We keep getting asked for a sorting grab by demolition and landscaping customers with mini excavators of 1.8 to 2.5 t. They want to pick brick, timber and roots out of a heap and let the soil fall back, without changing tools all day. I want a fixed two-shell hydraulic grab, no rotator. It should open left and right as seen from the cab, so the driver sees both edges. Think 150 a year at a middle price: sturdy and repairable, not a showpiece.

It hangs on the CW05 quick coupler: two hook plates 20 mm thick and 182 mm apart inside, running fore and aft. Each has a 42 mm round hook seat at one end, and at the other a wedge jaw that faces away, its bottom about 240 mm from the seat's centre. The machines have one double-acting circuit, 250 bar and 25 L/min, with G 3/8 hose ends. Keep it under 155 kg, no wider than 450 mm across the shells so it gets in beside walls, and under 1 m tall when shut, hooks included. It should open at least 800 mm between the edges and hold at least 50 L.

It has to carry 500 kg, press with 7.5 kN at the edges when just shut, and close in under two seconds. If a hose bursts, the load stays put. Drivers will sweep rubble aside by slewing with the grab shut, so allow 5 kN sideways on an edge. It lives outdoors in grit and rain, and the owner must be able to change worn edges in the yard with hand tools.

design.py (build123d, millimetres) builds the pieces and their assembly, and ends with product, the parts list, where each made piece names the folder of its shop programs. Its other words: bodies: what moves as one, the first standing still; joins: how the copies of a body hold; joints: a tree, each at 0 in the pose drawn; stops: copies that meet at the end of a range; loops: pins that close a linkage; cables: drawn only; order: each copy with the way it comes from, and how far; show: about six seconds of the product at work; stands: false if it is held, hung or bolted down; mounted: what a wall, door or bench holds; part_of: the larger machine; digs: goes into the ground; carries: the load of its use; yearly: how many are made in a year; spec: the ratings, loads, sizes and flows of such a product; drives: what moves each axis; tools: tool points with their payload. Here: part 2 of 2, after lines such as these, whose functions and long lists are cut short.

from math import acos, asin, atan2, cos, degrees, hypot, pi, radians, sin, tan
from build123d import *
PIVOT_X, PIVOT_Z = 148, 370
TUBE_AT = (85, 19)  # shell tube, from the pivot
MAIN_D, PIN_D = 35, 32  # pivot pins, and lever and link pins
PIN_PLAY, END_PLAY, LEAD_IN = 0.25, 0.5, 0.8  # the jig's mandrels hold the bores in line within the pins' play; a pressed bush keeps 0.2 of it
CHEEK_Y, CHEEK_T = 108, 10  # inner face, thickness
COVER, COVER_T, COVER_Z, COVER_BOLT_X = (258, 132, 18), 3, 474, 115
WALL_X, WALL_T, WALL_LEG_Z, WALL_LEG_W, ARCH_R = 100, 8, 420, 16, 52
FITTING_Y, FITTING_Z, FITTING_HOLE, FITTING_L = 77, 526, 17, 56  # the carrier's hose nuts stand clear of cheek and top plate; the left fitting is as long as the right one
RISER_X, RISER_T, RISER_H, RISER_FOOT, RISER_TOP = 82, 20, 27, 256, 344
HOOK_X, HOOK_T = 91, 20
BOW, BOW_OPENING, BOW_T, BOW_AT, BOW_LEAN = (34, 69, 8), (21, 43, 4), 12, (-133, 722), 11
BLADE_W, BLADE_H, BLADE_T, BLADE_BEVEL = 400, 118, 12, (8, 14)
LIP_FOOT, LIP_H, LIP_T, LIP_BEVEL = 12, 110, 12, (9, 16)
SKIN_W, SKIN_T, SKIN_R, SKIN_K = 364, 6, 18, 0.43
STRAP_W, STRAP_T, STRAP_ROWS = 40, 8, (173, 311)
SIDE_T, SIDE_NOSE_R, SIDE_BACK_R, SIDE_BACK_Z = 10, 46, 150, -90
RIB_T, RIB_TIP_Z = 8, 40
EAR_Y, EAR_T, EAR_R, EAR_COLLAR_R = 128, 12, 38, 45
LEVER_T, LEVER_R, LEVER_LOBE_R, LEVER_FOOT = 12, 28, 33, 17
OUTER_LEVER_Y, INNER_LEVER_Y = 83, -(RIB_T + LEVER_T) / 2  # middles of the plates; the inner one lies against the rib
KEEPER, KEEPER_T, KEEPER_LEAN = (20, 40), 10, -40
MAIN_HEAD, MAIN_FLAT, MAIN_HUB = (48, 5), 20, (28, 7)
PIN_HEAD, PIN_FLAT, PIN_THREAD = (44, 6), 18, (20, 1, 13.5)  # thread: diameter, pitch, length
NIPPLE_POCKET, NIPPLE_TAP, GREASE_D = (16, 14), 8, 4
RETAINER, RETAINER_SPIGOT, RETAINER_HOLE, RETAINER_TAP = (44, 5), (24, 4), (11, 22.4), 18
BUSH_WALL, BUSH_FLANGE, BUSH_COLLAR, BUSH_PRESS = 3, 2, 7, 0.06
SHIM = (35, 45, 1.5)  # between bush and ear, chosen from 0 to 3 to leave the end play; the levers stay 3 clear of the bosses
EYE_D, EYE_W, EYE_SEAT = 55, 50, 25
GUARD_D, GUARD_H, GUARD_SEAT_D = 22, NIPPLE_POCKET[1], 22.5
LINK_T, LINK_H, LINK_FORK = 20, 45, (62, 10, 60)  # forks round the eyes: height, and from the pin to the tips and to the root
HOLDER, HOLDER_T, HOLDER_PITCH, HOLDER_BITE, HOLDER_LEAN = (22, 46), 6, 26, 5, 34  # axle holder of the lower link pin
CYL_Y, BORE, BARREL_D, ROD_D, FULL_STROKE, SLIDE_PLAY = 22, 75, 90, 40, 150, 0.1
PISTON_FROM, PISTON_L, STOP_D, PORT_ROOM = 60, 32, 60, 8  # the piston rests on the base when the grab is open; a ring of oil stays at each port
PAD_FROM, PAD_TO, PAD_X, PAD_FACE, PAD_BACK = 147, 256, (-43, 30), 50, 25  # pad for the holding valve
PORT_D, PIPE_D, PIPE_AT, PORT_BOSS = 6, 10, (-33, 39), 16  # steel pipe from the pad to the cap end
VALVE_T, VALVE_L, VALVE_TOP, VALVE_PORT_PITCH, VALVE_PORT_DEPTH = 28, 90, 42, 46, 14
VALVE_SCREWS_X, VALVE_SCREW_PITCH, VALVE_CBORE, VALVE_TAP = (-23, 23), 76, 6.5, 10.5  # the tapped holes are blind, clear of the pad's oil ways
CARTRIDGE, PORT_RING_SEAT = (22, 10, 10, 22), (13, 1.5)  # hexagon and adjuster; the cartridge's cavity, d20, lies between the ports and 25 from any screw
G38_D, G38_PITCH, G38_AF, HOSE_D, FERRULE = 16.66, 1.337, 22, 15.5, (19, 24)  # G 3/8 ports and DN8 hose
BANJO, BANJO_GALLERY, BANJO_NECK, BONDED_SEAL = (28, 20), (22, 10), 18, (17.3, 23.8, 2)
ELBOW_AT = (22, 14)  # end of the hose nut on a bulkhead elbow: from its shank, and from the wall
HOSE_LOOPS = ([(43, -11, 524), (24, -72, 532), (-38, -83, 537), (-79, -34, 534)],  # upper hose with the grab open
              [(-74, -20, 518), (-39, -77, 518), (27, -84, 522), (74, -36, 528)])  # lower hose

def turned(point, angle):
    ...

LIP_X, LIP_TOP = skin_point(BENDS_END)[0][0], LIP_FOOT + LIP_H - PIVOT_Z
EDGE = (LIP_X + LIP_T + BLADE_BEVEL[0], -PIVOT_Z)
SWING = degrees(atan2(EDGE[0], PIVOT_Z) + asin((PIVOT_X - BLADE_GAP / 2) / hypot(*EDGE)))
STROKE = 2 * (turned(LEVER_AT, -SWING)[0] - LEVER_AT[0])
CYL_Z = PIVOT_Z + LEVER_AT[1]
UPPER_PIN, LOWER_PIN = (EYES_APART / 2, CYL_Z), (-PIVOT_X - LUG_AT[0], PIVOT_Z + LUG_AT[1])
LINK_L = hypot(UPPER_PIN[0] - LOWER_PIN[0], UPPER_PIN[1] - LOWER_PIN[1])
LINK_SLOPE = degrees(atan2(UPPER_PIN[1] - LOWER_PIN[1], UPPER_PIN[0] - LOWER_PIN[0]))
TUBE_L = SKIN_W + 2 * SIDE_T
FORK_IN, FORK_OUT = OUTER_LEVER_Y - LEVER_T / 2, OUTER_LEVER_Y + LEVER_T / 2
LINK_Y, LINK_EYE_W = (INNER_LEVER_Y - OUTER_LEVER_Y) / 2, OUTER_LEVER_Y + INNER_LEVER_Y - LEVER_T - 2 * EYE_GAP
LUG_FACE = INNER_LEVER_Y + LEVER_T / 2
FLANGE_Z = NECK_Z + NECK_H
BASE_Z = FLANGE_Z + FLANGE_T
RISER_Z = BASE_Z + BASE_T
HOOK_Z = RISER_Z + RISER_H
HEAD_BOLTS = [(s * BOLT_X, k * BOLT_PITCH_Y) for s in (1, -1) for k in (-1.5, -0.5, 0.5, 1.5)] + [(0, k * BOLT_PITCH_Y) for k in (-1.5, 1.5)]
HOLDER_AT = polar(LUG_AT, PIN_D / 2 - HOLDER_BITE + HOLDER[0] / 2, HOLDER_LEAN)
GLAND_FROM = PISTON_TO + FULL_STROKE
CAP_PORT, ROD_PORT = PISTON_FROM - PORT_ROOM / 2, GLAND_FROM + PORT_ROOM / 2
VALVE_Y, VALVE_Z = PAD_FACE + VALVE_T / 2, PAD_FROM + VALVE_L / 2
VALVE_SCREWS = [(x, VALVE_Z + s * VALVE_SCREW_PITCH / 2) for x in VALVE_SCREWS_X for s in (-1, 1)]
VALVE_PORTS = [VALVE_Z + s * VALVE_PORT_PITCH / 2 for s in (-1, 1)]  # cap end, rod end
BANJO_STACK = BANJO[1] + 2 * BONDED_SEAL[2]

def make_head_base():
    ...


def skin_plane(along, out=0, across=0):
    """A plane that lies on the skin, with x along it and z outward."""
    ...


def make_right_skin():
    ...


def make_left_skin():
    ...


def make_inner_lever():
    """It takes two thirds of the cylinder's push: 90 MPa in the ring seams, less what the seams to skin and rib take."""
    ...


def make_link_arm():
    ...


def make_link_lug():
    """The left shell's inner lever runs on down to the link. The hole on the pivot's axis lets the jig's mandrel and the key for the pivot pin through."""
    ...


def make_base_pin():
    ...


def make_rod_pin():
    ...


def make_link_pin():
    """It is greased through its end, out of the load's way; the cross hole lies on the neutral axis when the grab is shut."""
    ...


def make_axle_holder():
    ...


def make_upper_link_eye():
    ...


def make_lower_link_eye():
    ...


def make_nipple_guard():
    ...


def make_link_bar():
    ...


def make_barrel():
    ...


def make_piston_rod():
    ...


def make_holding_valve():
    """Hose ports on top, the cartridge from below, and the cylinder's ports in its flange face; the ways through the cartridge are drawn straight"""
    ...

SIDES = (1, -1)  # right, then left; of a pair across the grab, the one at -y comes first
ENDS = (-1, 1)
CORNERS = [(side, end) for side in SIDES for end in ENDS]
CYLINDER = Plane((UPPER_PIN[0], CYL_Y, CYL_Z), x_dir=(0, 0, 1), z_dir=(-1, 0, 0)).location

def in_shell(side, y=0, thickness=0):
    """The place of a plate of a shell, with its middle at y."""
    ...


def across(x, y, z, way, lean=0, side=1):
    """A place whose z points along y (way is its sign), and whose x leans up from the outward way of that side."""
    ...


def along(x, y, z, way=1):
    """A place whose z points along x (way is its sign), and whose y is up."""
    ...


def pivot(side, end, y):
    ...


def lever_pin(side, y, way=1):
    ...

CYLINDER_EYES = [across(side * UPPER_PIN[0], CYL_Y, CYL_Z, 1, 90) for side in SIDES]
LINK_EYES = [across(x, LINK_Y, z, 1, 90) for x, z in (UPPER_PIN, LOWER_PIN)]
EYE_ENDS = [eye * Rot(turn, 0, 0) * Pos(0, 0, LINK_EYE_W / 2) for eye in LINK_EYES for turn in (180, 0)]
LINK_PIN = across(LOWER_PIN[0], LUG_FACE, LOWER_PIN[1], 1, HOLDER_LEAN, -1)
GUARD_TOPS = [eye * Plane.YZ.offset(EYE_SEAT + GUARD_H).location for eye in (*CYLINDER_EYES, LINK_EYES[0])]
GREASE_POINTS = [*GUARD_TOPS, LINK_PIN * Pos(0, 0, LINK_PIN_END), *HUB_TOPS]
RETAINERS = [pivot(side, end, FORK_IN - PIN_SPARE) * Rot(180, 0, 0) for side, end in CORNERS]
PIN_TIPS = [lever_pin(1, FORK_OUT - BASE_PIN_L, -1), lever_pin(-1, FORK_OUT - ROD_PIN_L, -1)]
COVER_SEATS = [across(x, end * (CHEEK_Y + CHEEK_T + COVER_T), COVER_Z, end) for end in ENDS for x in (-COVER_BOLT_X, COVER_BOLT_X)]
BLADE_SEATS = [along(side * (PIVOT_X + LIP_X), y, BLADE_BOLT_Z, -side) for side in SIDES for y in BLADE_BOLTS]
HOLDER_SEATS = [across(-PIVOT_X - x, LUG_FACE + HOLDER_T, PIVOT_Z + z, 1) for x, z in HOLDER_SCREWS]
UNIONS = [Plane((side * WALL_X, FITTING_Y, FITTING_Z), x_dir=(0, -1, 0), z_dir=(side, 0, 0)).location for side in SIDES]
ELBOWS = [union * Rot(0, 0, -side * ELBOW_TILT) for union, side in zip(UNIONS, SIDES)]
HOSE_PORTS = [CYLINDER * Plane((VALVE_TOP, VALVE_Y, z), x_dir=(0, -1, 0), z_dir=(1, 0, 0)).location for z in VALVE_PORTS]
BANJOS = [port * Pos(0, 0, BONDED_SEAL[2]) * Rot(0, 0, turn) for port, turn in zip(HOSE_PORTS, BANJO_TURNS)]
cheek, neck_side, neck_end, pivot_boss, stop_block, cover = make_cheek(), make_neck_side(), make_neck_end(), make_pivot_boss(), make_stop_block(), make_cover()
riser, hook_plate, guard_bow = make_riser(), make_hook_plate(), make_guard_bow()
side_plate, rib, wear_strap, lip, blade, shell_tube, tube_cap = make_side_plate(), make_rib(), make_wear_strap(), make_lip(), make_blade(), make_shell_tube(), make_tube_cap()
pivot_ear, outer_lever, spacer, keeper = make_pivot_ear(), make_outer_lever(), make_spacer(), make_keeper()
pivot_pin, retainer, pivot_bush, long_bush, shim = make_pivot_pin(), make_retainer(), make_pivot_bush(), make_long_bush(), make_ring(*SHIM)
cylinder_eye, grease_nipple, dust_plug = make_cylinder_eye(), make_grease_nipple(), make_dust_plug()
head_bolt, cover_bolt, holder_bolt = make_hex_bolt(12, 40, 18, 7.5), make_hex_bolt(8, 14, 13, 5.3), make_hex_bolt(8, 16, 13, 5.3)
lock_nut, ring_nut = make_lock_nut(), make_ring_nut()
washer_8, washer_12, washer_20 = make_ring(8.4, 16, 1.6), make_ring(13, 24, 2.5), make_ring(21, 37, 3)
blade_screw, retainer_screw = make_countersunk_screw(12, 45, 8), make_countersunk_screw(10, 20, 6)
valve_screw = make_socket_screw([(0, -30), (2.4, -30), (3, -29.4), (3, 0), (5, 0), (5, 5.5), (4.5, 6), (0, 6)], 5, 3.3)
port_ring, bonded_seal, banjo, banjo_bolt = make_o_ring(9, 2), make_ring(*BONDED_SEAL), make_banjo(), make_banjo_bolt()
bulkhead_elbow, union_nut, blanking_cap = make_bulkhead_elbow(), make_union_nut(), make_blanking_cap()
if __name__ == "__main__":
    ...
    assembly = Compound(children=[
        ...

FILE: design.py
        *[pivot(side, end, EAR_Y - END_PLAY - SHIM[2]) * shim for side, end in CORNERS],  # Shim
        *[across(0, end * (CHEEK_Y + CHEEK_T), COVER_Z, end) * cover for end in ENDS],  # Cover
        *[seat * washer_8 for seat in COVER_SEATS + HOLDER_SEATS],  # Washer M8
        *[seat * Pos(0, 0, 1.6) * cover_bolt for seat in COVER_SEATS],  # Cover bolt
        *[seat * Pos(0, 0, 1.6) * holder_bolt for seat in HOLDER_SEATS],  # Holder bolt
        Pos(0, 0, BASE_Z) * make_head_base(),  # Head base-1
        *[along(side * (RISER_X + RISER_T / 2) - RISER_T / 2, 0, RISER_Z) * riser for side in SIDES],  # Riser
        *[along(side * (HOOK_X + HOOK_T / 2) - HOOK_T / 2, 0, HOOK_Z) * hook_plate for side in SIDES],  # Hook plate
        *[Pos(side * (HOOK_X + HOOK_T), *BOW_AT) * Rot(BOW_LEAN, 0, 0) * across(0, side * BOW_T / 2, 0, -side, 0, side) * guard_bow for side in SIDES],  # Guard bow
        *[Pos(x, y, RISER_Z) * washer_12 for x, y in HEAD_BOLTS],  # Washer M12
        *[Pos(x, y, RISER_Z + 2.5) * head_bolt for x, y in HEAD_BOLTS],  # Head bolt
        *[Pos(x, y, FLANGE_Z) * Rot(180, 0, 0) * lock_nut for x, y in HEAD_BOLTS],  # Head nut
        *[in_shell(side) * Pos(*TUBE_AT) * shell_tube for side in SIDES],  # Shell tube
        *[in_shell(side, end * (SKIN_W + SIDE_T) / 2, SIDE_T) * side_plate for side, end in CORNERS],  # Side plate
        *[across(side * (PIVOT_X + TUBE_AT[0]), end * TUBE_L / 2, PIVOT_Z + TUBE_AT[1], end) * tube_cap for side, end in CORNERS],  # Tube cap
        *[in_shell(side, 0, RIB_T) * rib for side in SIDES],  # Rib
        in_shell(1) * make_right_skin(),  # Right skin-1
        in_shell(-1) * make_left_skin(),  # Left skin-1
        *[in_shell(side) * skin_plane(row, SKIN_T).location * wear_strap for side in SIDES for row in STRAP_ROWS],  # Wear strap
        *[along(side * (PIVOT_X + LIP_X + LIP_T), 0, LIP_FOOT, -side) * lip for side in SIDES],  # Lip
        *[along(side * (PIVOT_X + LIP_X + LIP_T + BLADE_T), 0, 0, -side) * blade for side in SIDES],  # Blade
        *[seat * Pos(0, 0, -LIP_T - BLADE_T + 0.06) * Rot(180, 0, 0) * blade_screw for seat in BLADE_SEATS],  # Blade screw
        *[seat * washer_12 for seat in BLADE_SEATS],  # Blade washer
        *[seat * Pos(0, 0, 2.5) * lock_nut for seat in BLADE_SEATS],  # Blade nut
        *[in_shell(side, end * (EAR_Y + EAR_T / 2), EAR_T) * pivot_ear for side, end in CORNERS],  # Pivot ear
        *[in_shell(side, end * OUTER_LEVER_Y, LEVER_T) * outer_lever for side, end in CORNERS if (side, end) != (-1, -1)],  # Outer lever
        in_shell(1, INNER_LEVER_Y, LEVER_T) * make_inner_lever(),  # Inner lever-1
        in_shell(-1, -OUTER_LEVER_Y, LEVER_T) * make_link_arm(),  # Link arm-1
        in_shell(-1, INNER_LEVER_Y, LEVER_T) * make_link_lug(),  # Link lug-1
        *[lever_pin(side, FORK_IN, -1) * spacer for side in SIDES],  # Spacer
        *[pivot(side, end, EAR_Y + EAR_T) * Pos(MAIN_FLAT + END_PLAY + KEEPER[0] / 2, 0) * keeper for side, end in CORNERS],  # Keeper
        *[lever_pin(side, FORK_OUT) * Pos(PIN_FLAT + END_PLAY + KEEPER[0] / 2, 0) * keeper for side in SIDES],  # Keeper
        *[pivot(side, end, EAR_Y + EAR_T) * pivot_pin for side, end in CORNERS],  # Pivot pin
        *[place * retainer for place in RETAINERS],  # Retainer
        *[place * Pos(0, 0, RETAINER[1]) * retainer_screw for place in RETAINERS],  # Retainer screw
        lever_pin(1, FORK_OUT) * make_base_pin(),  # Base pin-1
        lever_pin(-1, FORK_OUT) * make_rod_pin(),  # Rod pin-1
        *[tip * washer_20 for tip in PIN_TIPS],  # Pin washer
        *[tip * Pos(0, 0, 3) * ring_nut for tip in PIN_TIPS],  # Pin nut
        LINK_PIN * make_link_pin(),  # Link pin-1
        across(-PIVOT_X - HOLDER_AT[0], LUG_FACE, PIVOT_Z + HOLDER_AT[1], 1, HOLDER_LEAN, -1) * make_axle_holder(),  # Axle holder-1
        across(LOWER_PIN[0], LINK_Y + LINK_T / 2, LOWER_PIN[1], -1, LINK_SLOPE) * Pos(LINK_L / 2, 0) * make_link_bar(),  # Link bar-1
        LINK_EYES[0] * make_upper_link_eye(),  # Upper link eye-1
        LINK_EYES[1] * Pos(0, 0, -LINK_EYE_W / 2) * make_lower_link_eye(),  # Lower link eye-1
        *[place * long_bush for place in EYE_ENDS],  # Long bush
        GUARD_TOPS[2] * Pos(0, 0, -GUARD_H) * make_nipple_guard(),  # Nipple guard-1
        *[top * Pos(0, 0, -NIPPLE_POCKET[1]) * grease_nipple for top in GREASE_POINTS],  # Grease nipple
        *[top * dust_plug for top in GREASE_POINTS],  # Dust plug
        CYLINDER * make_barrel(),  # Barrel-1
        CYLINDER * make_piston_rod(),  # Piston rod-1
        *[eye * cylinder_eye for eye in CYLINDER_EYES],  # Cylinder eye
        CYLINDER * make_holding_valve(),  # Holding valve-1
        *[CYLINDER * Pos(PIPE_AT[0], PAD_FACE + PORT_RING_SEAT[1] / 2, z) * Rot(90, 0, 0) * port_ring for z in VALVE_PORTS],  # Port O-ring
        *[CYLINDER * Pos(x, PAD_FACE + VALVE_T - VALVE_CBORE, z) * Rot(-90, 0, 0) * valve_screw for x, z in VALVE_SCREWS],  # Valve screw
        *[port * Pos(0, 0, at) * bonded_seal for port in HOSE_PORTS for at in (0, BANJO_STACK - BONDED_SEAL[2])],  # Bonded seal
        *[place * banjo for place in BANJOS],  # Banjo
        *[port * Pos(0, 0, BANJO_STACK) * banjo_bolt for port in HOSE_PORTS],  # Banjo bolt
        ELBOWS[0] * bulkhead_elbow,  # Bulkhead union-1
        ELBOWS[1] * bulkhead_elbow,  # Bulkhead elbow-1
        *[place * Pos(0, 0, WALL_T) * union_nut for place in UNIONS],  # Union nut
        UNIONS[0] * Pos(0, 0, FITTING_L - 10) * blanking_cap,  # Blanking cap-1
        UNIONS[1] * Pos(0, 0, FITTING_L - 10) * blanking_cap,  # Black blanking cap-1
    ])


def copies(piece, *numbers):
    return [f"{piece}-{n}" for n in numbers]


def made(name, material, finish, **more):
    return {name: {"folder": name.lower().replace(" ", "_"), "material": material, "finish": finish, **more}}


def thread(male, d, pitch, start, end):
    return {"male": male, "d": d, "pitch": pitch, "from": list(start), "to": list(end)}


def on_cylinder(x, y, z):
    return list((CYLINDER * Pos(x, y, z)).position)


def put(names, way=None, travel=60, **more):
    return {"put": [names] if isinstance(names, str) else names, **({"from": list(way), "travel": travel} if way else {}), **more}


def aim(place):
    return [round(v, 4) for v in place.z_axis.direction]


PAINT, ORANGE = "#2a3139 paint", "#f4600c paint"
S355, WEAR, PIN_STEEL = "structural steel S355", "wear steel 450 HB", "alloy steel 42CrMo4"
PIN_BAR = "bought quenched and tempered, 900 to 1100 MPa"
PAINTED = ["Right wall", "Left wall", "Floor", "Top plate", "Neck side", "Neck end", "Neck flange", "Pivot boss", "Stop block", "Head base", "Riser", "Hook plate", "Guard bow",
           "Shell tube", "Tube cap", "Lip", "Pivot ear", "Spacer", "Keeper", "Axle holder", "Link bar", "Upper link eye", "Lower link eye", "Nipple guard", "Retainer"]
OIL_BAR, OIL_FLOW = 250, 25  # bar, and litres a minute from the carrier's auxiliary circuit
RELIEF_BAR = round(1.3 * OIL_BAR)  # the holding valve reseats at 85% of this, well over the pressure that a grip traps
PAYLOAD = 500  # kg
CLOSING_FORCE = 7500  # N at the edges, friction taken off, where it is least: just shut; it is 10000 at a gap of 130 and 27000 open
SWEEP_FORCE = 5000  # N with which the slewing carrier pushes one edge sideways
PISTON_AREA = pi * BORE ** 2 / 4
PUSH, SPEED = round(PISTON_AREA * OIL_BAR / 10), round(OIL_FLOW * 1e6 / 60 / PISTON_AREA)
X, Y, Z = (1, 0, 0), (0, 1, 0), (0, 0, 1)
BACK_X, BACK_Y = (-1, 0, 0), (0, -1, 0)
CYLINDER_UNIT = f"double-acting hydraulic cylinder {BORE}/{ROD_D} x {FULL_STROKE}, 350 bar, with valve pad, supplied tested with its eyes welded on"
LOCK_NUT = {"bought": "full-height nylon-insert lock nut M12 to ISO 7040, class 8", "material": "steel", "grams": 17, "threads": [thread(False, 12, 1.75, (0, 0, 0), (0, 0, 10.8))]}

PIECES = {
    # The cheeks carry pivots and stops, and are of high-strength plate, here the blades' plate
    **made("Cheek", WEAR, PAINT),
    **{name: piece for painted in PAINTED for name, piece in made(painted, S355, PAINT).items()},
    **{name: piece for worn in ("Side plate", "Rib", "Right skin", "Left skin", "Wear strap", "Blade") for name, piece in made(worn, WEAR, PAINT).items()},
    # Levers and lugs are of high-strength plate, here the blades' plate: 320 MPa stand beside a pin when one shell is held fast
    **{name: piece for lever in ("Outer lever", "Inner lever", "Link arm", "Link lug") for name, piece in made(lever, WEAR, PAINT).items()},
    **{name: piece for pin in ("Pivot pin", "Base pin", "Rod pin", "Link pin") for name, piece in made(pin, PIN_STEEL, PAINT).items()},
    **made("Cover", "mild steel S235", ORANGE),
    "Barrel": {"bought": CYLINDER_UNIT, "material": "steel", "finish": PAINT, "grams": 6000,
               "threads": [thread(False, 6, 1, (x, PAD_FACE, z), (x, PAD_FACE - VALVE_TAP, z)) for x, z in VALVE_SCREWS]},
    "Piston rod": {"bought": CYLINDER_UNIT, "material": "steel", "finish": "chrome", "grams": 3200},
    "Cylinder eye": {"bought": f"cross-tube eye {PIN_D} x {EYE_D} x {EYE_W} with hardened, grooved bushes, supplied on the cylinder", "material": S355, "finish": PAINT, "grams": 600,
                     "threads": [thread(False, 6, 1, (EYE_SEAT, 0, 0), (PIN_D / 2 + BUSH_WALL, 0, 0))]},
    "Pivot bush": {"bought": "flanged bush 35 x 41 x 32, hardened and ground, with grease grooves", "material": "hardened steel", "finish": "steel", "grams": 95},
    "Long bush": {"bought": "plain bush 32 x 38 x 25, hardened and ground, with grease grooves", "material": "hardened steel", "finish": "steel", "grams": 60},
    "Shim": {"bought": "shim ring DIN 988 35 x 45 x 1.5", "material": "spring steel", "finish": "blackened steel", "grams": 7},
    # Screws in tapped holes go in with medium thread locker
    "Washer M8": {"bought": "ISO7089 M8"},
    "Cover bolt": {"bought": "ISO4017 M8x14"},
    "Holder bolt": {"bought": "ISO4017 M8x16"},
    "Washer M12": {"bought": "ISO7089 M12"},
    "Head bolt": {"bought": "ISO4017 M12x40"},  # 8.8, 80 N m; the plates are masked where they meet and under nuts and washers
    "Head nut": {**LOCK_NUT, "finish": "zinc steel"},
    "Blade screw": {"bought": "ISO10642 M12x45", "finish": PAINT},
    "Blade washer": {"bought": "ISO7089 M12", "finish": PAINT},
    "Blade nut": {**LOCK_NUT, "finish": PAINT},
    "Retainer screw": {"bought": "ISO10642 M10x20"},
    "Valve screw": {"bought": "ISO4762 M6x30"},
    "Pin washer": {"bought": "ISO7089 M20", "finish": PAINT},
    "Pin nut": {"bought": "self-locking ring nut GUK M20x1", "material": "steel", "finish": PAINT, "grams": 28, "threads": [thread(False, *PIN_THREAD[:2], (0, 0, 0), (0, 0, 9.6))]},
    "Grease nipple": {"bought": "grease nipple DIN 71412 A M6", "material": "steel", "finish": "zinc steel", "grams": 3, "threads": [thread(True, 6, 1, (0, 0, 0), (0, 0, -5))]},
    "Dust plug": {"bought": "rubber dust plug 16", "material": "rubber NBR", "finish": "#2a3139 rubber", "grams": 1},
    "Port O-ring": {"bought": "ORING 9x2", "material": "rubber NBR"},
    # The holding valve traps the oil of the cap end, opens when the other line is fed, and relieves when a load prises the shells apart.
    "Holding valve": {"bought": f"flanged counterbalance valve G3/8, 350 bar, 40 L/min, relief set to {RELIEF_BAR} bar, supplied to suit the cylinder's pad", "material": "steel", "finish": PAINT, "grams": 1550,
                      "threads": [thread(False, G38_D, G38_PITCH, (VALVE_TOP, VALVE_Y, z), (VALVE_TOP - VALVE_PORT_DEPTH, VALVE_Y, z)) for z in VALVE_PORTS]},
    "Bonded seal": {"bought": "bonded seal G3/8, steel ring with NBR lip, 350 bar", "material": "steel", "finish": "zinc steel", "grams": 2},
    "Banjo": {"bought": "banjo hose end G3/8 DN8, 350 bar", "material": "steel", "finish": "zinc steel", "grams": 100},
    "Banjo bolt": {"bought": "banjo bolt G3/8, 350 bar", "material": "steel", "finish": "zinc steel", "grams": 65,
                   "threads": [thread(True, G38_D, G38_PITCH, (0, 0, 4 - BANJO_STACK), (0, 0, 2 - BANJO_STACK - VALVE_PORT_DEPTH))]},
    **{name: {"bought": "long bulkhead elbow G3/8 with live swivel and hose end DN8, 350 bar", "material": "steel", "finish": finish, "grams": 280, "threads": [thread(True, G38_D, G38_PITCH, (0, 0, 0), (0, 0, FITTING_L))]}
       for name, finish in (("Bulkhead union", "zinc steel"), ("Bulkhead elbow", PAINT))},
    "Union nut": {"bought": "bulkhead lock nut G3/8", "material": "steel", "finish": PAINT, "grams": 11, "threads": [thread(False, G38_D, G38_PITCH, (0, 0, 0), (0, 0, 7))]},
    **{name: {"bought": "blanking cap G3/8, 350 bar", "material": "steel", "finish": finish, "grams": 30, "threads": [thread(False, G38_D, G38_PITCH, (0, 0, 0), (0, 0, 10))]}
       for name, finish in (("Blanking cap", "zinc steel"), ("Black blanking cap", PAINT))},
}

FRAME_WELDMENT = [*copies("Cheek", 1, 2), "Right wall-1", "Left wall-1", "Floor-1", "Top plate-1", *copies("Neck side", 1, 2), *copies("Neck end", 1, 2), "Neck flange-1",
                  *copies("Pivot boss", 1, 2, 3, 4), *copies("Stop block", 1, 2, 3, 4), *copies("Pivot bush", 1, 2, 3, 4)]  # with its bushes
BULKHEADS = {1: ["Bulkhead union-1", "Union nut-1", "Blanking cap-1"], 2: ["Bulkhead elbow-1", "Union nut-2", "Black blanking cap-1"]}
SKINS = {1: "Right skin-1", 2: "Left skin-1"}
ARMS = {1: ["Inner lever-1", "Outer lever-1", "Outer lever-2"], 2: ["Link lug-1", "Link arm-1", "Outer lever-3"]}  # inner, near, far


def pair(piece, n):
    return copies(piece, 2 * n - 1, 2 * n)


def four(piece, n):
    return copies(piece, *range(4 * n - 3, 4 * n + 1))


def shell_weldment(n):
    """With its bolted blade; shell 1 is the right one, shell 2 the left."""
    return [f"Shell tube-{n}", f"Rib-{n}", SKINS[n], f"Lip-{n}", f"Spacer-{n}", f"Keeper-{4 + n}", *ARMS[n], f"Blade-{n}",
            *[copy for piece in ("Side plate", "Tube cap", "Wear strap", "Pivot ear", "Keeper") for copy in pair(piece, n)],
            *[copy for piece in ("Blade screw", "Blade washer", "Blade nut") for copy in four(piece, n)]]


def pivot_pins(n):
    return [*pair("Pivot pin", n), *pair("Retainer", n), *pair("Retainer screw", n), *pair("Grease nipple", n + 2), *pair("Dust plug", n + 2)]


def grease_point(n):
    return [f"Grease nipple-{n}", f"Dust plug-{n}"]


LINK_EYE_COPIES = ["Upper link eye-1", "Lower link eye-1"]
BODIES = {
    "frame": ["Cheek-1"],
    "right shell": [*shell_weldment(1), *pivot_pins(1), "Base pin-1", "Pin washer-1", "Pin nut-1"],
    "left shell": [*shell_weldment(2), *pivot_pins(2), "Rod pin-1", "Pin washer-2", "Pin nut-2", "Link pin-1", *grease_point(4), "Axle holder-1", *pair("Washer M8", 3), *pair("Holder bolt", 1)],
    "barrel": ["Barrel-1", "Cylinder eye-1", *grease_point(1), "Holding valve-1", *pair("Port O-ring", 1), *four("Valve screw", 1), *four("Bonded seal", 1), *pair("Banjo", 1), *pair("Banjo bolt", 1)],
    "rod": ["Piston rod-1", "Cylinder eye-2", *grease_point(2)],
    "link": ["Link bar-1", *LINK_EYE_COPIES, *four("Long bush", 1), "Nipple guard-1", *grease_point(3)],
}


def welds(copy, *others):
    return [[copy, other, "weld"] for other in others]  # MAG fillet welds: throat 8 on the link, 6 on levers and ears, 5 on frame and head, 3 to 4 elsewhere


def shell_welds(n):
    sides, ears = pair("Side plate", n), pair("Pivot ear", n)
    return [*welds(f"Shell tube-{n}", f"Rib-{n}", SKINS[n], *ARMS[n], *ears, *sides),
            *welds(SKINS[n], f"Rib-{n}", f"Lip-{n}", *sides, *pair("Wear strap", n), *[arm for arm in ARMS[n] if arm != "Link arm-1"]), *welds(f"Rib-{n}", ARMS[n][0]),
            *welds(f"Lip-{n}", f"Rib-{n}", *sides), *welds(f"Outer lever-{n + 1}", f"Spacer-{n}", f"Keeper-{4 + n}"),
            *[weld for side, cap in zip(sides, pair("Tube cap", n)) for weld in welds(side, cap, *pair("Wear strap", n))],
            *[[ear, keeper, "weld"] for ear, keeper in zip(ears, pair("Keeper", n))]]


JOINS = [
    *[weld for n in (1, 2) for weld in welds(f"Cheek-{n}", "Floor-1", "Right wall-1", "Left wall-1", "Top plate-1", *copies("Pivot boss", n, n + 2), *copies("Stop block", n, n + 2))],
    *[weld for plate in ("Floor-1", "Top plate-1") for weld in welds(plate, "Right wall-1", "Left wall-1")],
    *[weld for plate in ("Top plate-1", "Neck flange-1") for weld in welds(plate, *pair("Neck side", 1), *pair("Neck end", 1))],
    *[weld for side in pair("Neck side", 1) for weld in welds(side, *pair("Neck end", 1))],
    *[weld for n in (1, 2) for weld in welds(f"Riser-{n}", "Head base-1", f"Hook plate-{n}") + welds(f"Hook plate-{n}", f"Guard bow-{n}") + shell_welds(n)],
    *welds("Link bar-1", *LINK_EYE_COPIES), *welds("Upper link eye-1", "Nipple guard-1"),
    *welds("Barrel-1", "Cylinder eye-1"), *welds("Piston rod-1", "Cylinder eye-2"),  # by the cylinder's maker
    *[[bush, eye, "press"] for n, eye in enumerate(LINK_EYE_COPIES, 1) for bush in pair("Long bush", n)],
    *[[f"Pivot bush-{n}", f"Pivot boss-{n}", "press"] for n in range(1, 5)],
    *[[f"Dust plug-{n}", seat, "press"] for n, seat in enumerate([*pair("Cylinder eye", 1), "Nipple guard-1", "Link pin-1", *four("Pivot pin", 1)], 1)],
]


def from_both_sides(names, travel=60):
    return [put(name, (0, end, 0), travel) for name, end in zip(names, ENDS)]


def weld_lever(n):
    return {"group": f"far lever {n}", "steps": [put(ARMS[n][2]), put(f"Spacer-{n}", BACK_Y), put(f"Keeper-{4 + n}", Y, 20)]}


def weld_shell(n):
    """Ears and levers are bored before they go on. Mandrels through the bores clock them, setting rings space them, and both stay in until the weldment is cold."""
    side = SIDES[n - 1]
    out, back = (side, 0, 0), (-side, 0, 0)
    return {"group": f"shell {n}", "steps": [
        put(f"Shell tube-{n}"), put(ARMS[n][0], BACK_Y, 250), put(f"Rib-{n}", (side, 0, -0.4)), put(SKINS[n], (side, 0, 1)), put(f"Lip-{n}", out),
        put(ARMS[n][1], BACK_Y, 250), put(f"@far lever {n}", Y, 250),
        *from_both_sides(pair("Pivot ear", n), 80), *from_both_sides(pair("Keeper", n), 20), *from_both_sides(pair("Side plate", n)), *from_both_sides(pair("Tube cap", n)),
        put(pair("Wear strap", n), (side, 0, 0.4)), put(f"Blade-{n}", out), put(four("Blade screw", n), out), put(four("Blade washer", n), back), put(four("Blade nut", n), back)]}


def fit_nipple(n):
    way = aim(GREASE_POINTS[n - 1])
    return [put(f"Grease nipple-{n}", way, 30), put(f"Dust plug-{n}", way, 10)]


def fit_banjo(n):
    return [put(name, Z, 40) for name in (f"Bonded seal-{2 * n - 1}", f"Banjo-{n}", f"Bonded seal-{2 * n}", f"Banjo bolt-{n}")]


def fit_bulkhead(n):
    (elbow, nut, cap), out = BULKHEADS[n], SIDES[n - 1]
    return [put(elbow, path=[[-100 * out, 0, 0], [0, -50, 0], [0, 0, 150]]), put(nut, (out, 0, 0), 60), put(cap, (out, 0, 0), 20)]


def hang_shell(n):
    out = SIDES[n - 1]
    return [step for k, end in zip((2 * n - 1, 2 * n), ENDS) for step in (
        put(f"Shim-{k}", path=[[-50 * out, 0, 50], [0, 100 * end, 0]]), put(f"Pivot pin-{k}", (0, end, 0), 100), put(f"Retainer-{k}", path=[[0, -6 * end, 0], [80 * out, 0, -80]]),
        put(f"Retainer screw-{k}", (0, -end, 0), 30), *fit_nipple(4 + k))]


def pin_lever(pin, n, aside):
    return [put(pin, Y, 250, aside=aside), put(f"Pin washer-{n}", BACK_Y, aside=aside), put(f"Pin nut-{n}", BACK_Y, aside=aside)]


FITTED_FRAME = [*FRAME_WELDMENT, *BULKHEADS[1], *BULKHEADS[2]]
RIGHT_OUT = {copy: [-45, 0, -5] for copy in FITTED_FRAME}
LEFT_OUT = {copy: [65, 0, 0] for copy in (*FITTED_FRAME, *pair("Shim", 1), *BODIES["right shell"], *BODIES["barrel"], *BODIES["link"])}
# Frame and link are bored and painted before their bushes go in. The stop blocks stand with the frame here, but are welded on at a trial fit of the shells
ORDER = [
    {"group": "frame", "steps": [
        put("Cheek-2"), put("Floor-1", BACK_Y), put(["Right wall-1", "Left wall-1"], Z), put("Cheek-1", BACK_Y), put("Top plate-1", Z),
        *[step for n in (1, 2) for step in from_both_sides(pair("Pivot boss", n)) + from_both_sides(pair("Stop block", n))],
        put(pair("Neck side", 1), Z), put(pair("Neck end", 1), Z), put("Neck flange-1", Z),
        *[step for n in (1, 2) for step in from_both_sides(pair("Pivot bush", n), 40)]]},
    {"group": "link", "steps": [
        put("Link bar-1"), put(LINK_EYE_COPIES, Y), put("Nipple guard-1", Z, 20), *[step for n in (1, 2) for step in from_both_sides(pair("Long bush", n), 30)], *fit_nipple(3)]},
    {"group": "cylinder", "steps": [
        put(["Barrel-1", "Piston rod-1"]), put("Cylinder eye-1", X), put("Cylinder eye-2", BACK_X), *fit_nipple(1), *fit_nipple(2),  # so far at its maker's
        put(pair("Port O-ring", 1), Y, 20), put("Holding valve-1", Y), put(four("Valve screw", 1), Y, 40), *fit_banjo(1), *fit_banjo(2)]},
    weld_lever(1), weld_shell(1), weld_lever(2), weld_shell(2),
    {"group": "head", "steps": [put("Head base-1"), put(pair("Riser", 1), Z), put(pair("Hook plate", 1), Z), put("Guard bow-1", X), put("Guard bow-2", BACK_X)]},
    put("@frame"), *[step for n in (1, 2) for step in fit_bulkhead(n)],
    put("@cylinder", path=[[25, 0, 0], [0, 0, -68], [0, -26.5, 0], [425, 0, 0]]), put("@link", path=[[0, 0, 20], [60, 0, 30], [350, 0, 0]]),
    put("@shell 1", X, 200), *pin_lever("Base pin-1", 1, RIGHT_OUT), *hang_shell(1),
    put("@shell 2", BACK_X, 200), *pin_lever("Rod pin-1", 2, LEFT_OUT), *hang_shell(2),
    put("Link pin-1", Y, 90), *fit_nipple(4), put("Axle holder-1", path=[[-20 * cos(radians(HOLDER_LEAN)), 0, 20 * sin(radians(HOLDER_LEAN))], [0, 30, 0]]),
    put(pair("Washer M8", 3), Y, 20), put(pair("Holder bolt", 1), Y, 30),
    put("@head", Z), put(copies("Washer M12", *range(1, 11)), Z, 20), put(copies("Head bolt", *range(1, 11)), Z, 42),
    *[put(copies("Head nut", *row), path=[[0, 0, -20], [40 * v for v in way]]) for row, way in (((1, 2, 3, 4), X), ((5, 6, 7, 8), BACK_X), ((9,), BACK_Y), ((10,), Y))],
    *[put(names, (0, end, 0), 30) for n, end in enumerate(ENDS, 1) for names in (f"Cover-{n}", pair("Washer M8", n), pair("Cover bolt", n))],
]
VALVE_HOSE_ENDS = [place * Plane.YZ.offset(BANJO_NECK + FERRULE[1]).location * Pos(0, BANJO[1] / 2) for place in BANJOS]
WALL_HOSE_ENDS = [elbow * Pos(ELBOW_AT[0] + FERRULE[1], 0, -ELBOW_AT[1]) * Rot(0, -90, 0) for elbow in ELBOWS]


def hose(start, loop, end):
    """From a banjo to a bulkhead elbow; the half of the loop that is nearer the banjo goes with the barrel."""
    points = [start.position, *map(Vector, loop), end.position]
    ways = [aim(start), *[list((after - before).normalized()) for before, after in zip(points, points[2:])], aim(end)]
    return {"d": HOSE_D, "finish": "black rubber", "through": [["barrel" if 2 * k < len(points) else "frame", list(point), way] for k, (point, way) in enumerate(zip(points, ways))]}


product = {
    "name": "Sorting grab 150PF with CW05 head",
    "yearly": 150,
    "part_of": "mini excavator",
    "stands": False,  # it works hung on the coupler; parked, it stands on its open blades
    "mounted": pair("Hook plate", 1),
    "digs": [*pair("Blade", 1), *pair("Lip", 1), *four("Side plate", 1), *SKINS.values(), *pair("Rib", 1)],
    "pieces": PIECES,
    "bodies": BODIES,
    "joins": JOINS,
    "joints": [
        {"name": "right shell", "type": "hinge", "on": "frame", "moves": "right shell", "at": [PIVOT_X, 0, PIVOT_Z], "axis": Y, "range": [0, SWING]},
        {"name": "left shell", "type": "hinge", "on": "frame", "moves": "left shell", "at": [-PIVOT_X, 0, PIVOT_Z], "axis": BACK_Y, "range": [0, SWING]},
        {"name": "base eye", "type": "hinge", "on": "right shell", "moves": "barrel", "at": [UPPER_PIN[0], CYL_Y, CYL_Z], "axis": Y},
        {"name": "cylinder", "type": "slide", "on": "barrel", "moves": "rod", "at": on_cylinder(0, 0, GLAND_FROM), "axis": BACK_X, "range": [0, STROKE]},
        {"name": "link eye", "type": "hinge", "on": "right shell", "moves": "link", "at": [UPPER_PIN[0], LINK_Y, CYL_Z], "axis": Y},
    ],
    "loops": [{"between": ["rod", "left shell"], "at": [-UPPER_PIN[0], CYL_Y, CYL_Z], "axis": Y},
              {"between": ["link", "left shell"], "at": [LOWER_PIN[0], LINK_Y, LOWER_PIN[1]], "axis": Y}],
    "stops": [{"joint": "cylinder", "at": 0, "between": ["Piston rod-1", "Barrel-1"]}, {"joint": "cylinder", "at": STROKE, "between": ["Pivot ear-1", "Stop block-1"]}],

    # The cylinder pulls with 70% of its push, and opens 1.4 times as fast as it shuts; the holding valve is its brake
    "drives": [{"joint": "cylinder", "by": ["Barrel-1", "Piston rod-1"], "rated": PUSH, "peak": PUSH, "speed": SPEED, "brake": True}],
    # The full load lies in the shells; pinched between the edges at a friction of 0.3, 450 kg slip when thin and 600 kg when 130 thick. Here half of the load hangs on each blade
    "tools": [{"on": "Blade-1", "at": [PIVOT_X + EDGE[0], 0, 0], "payload_kg": PAYLOAD / 2}, {"on": "Blade-2", "at": [-PIVOT_X - EDGE[0], 0, 0], "payload_kg": PAYLOAD / 2}],
    # Supply: one double-acting oil circuit of the carrier, 250 bar and 25 L/min; there is no electric part, and the carrier's valve and safety lever stop the grab.
    # The carrier's hoses take the place of the two blanking caps.
    # Close: left bulkhead elbow, upper hose, holding valve, steel pipe, cap end. Open: right bulkhead union, lower hose, holding valve, rod end.
    # The hoses are DN8 compact two-wire braid in abrasion sleeves, 280 bar working, 1120 bar burst, least bend radius 45 at the inside; the upper one is 330 between its ferrules, the lower one 345
    # The upper one bends most when the grab is open, and the lower one when it is nearly shut; the elbows' swivels let them turn as the barrel moves across their loops.
    # They loop over the barrel, under the top plate, and swing freely as it moves; their middle points only give their lie when the grab is open
    "cables": [hose(*way) for way in zip(VALVE_HOSE_ENDS, HOSE_LOOPS, WALL_HOSE_ENDS[::-1])],
    "carries": [{"on": pair("Blade", 1), "newtons": 10 * PAYLOAD}],
    "order": ORDER,
    "show": [{"move": {"cylinder": STROKE}, "seconds": 1.6}, {"move": {"cylinder": 0}, "seconds": 1.2}, {"move": {"cylinder": 0.7 * STROKE}, "seconds": 1.2},
             {"move": {"cylinder": STROKE}, "seconds": 0.8}, {"move": {"cylinder": 0}, "seconds": 1.2}],
    "spec": {
        "grams": 131000, "size": [None, BLADE_W, None],
        "work": [{"drive": "cylinder", "by": "fluid", "out": "right shell", "travel": int(SWING), "newtons": round(-2 * CLOSING_FORCE * turned(EDGE, -SWING)[1]), "rated": PUSH}],
        "loads": [{"in": "Barrel-1", "bar": RELIEF_BAR}, {"on": "Blade-1", "newtons": SWEEP_FORCE, "way": X, "at": [PIVOT_X + EDGE[0], 0, 5]}],
        "flows": [{"of": "oil", "bar": OIL_BAR, "in": list((end * Pos(0, 0, -3)).position), "out": on_cylinder(0, -(BORE + STOP_D) / 4, room), "bore": PORT_D - 1}
                  for end, room in zip(VALVE_HOSE_ENDS, (CAP_PORT, ROD_PORT))],
    },
}
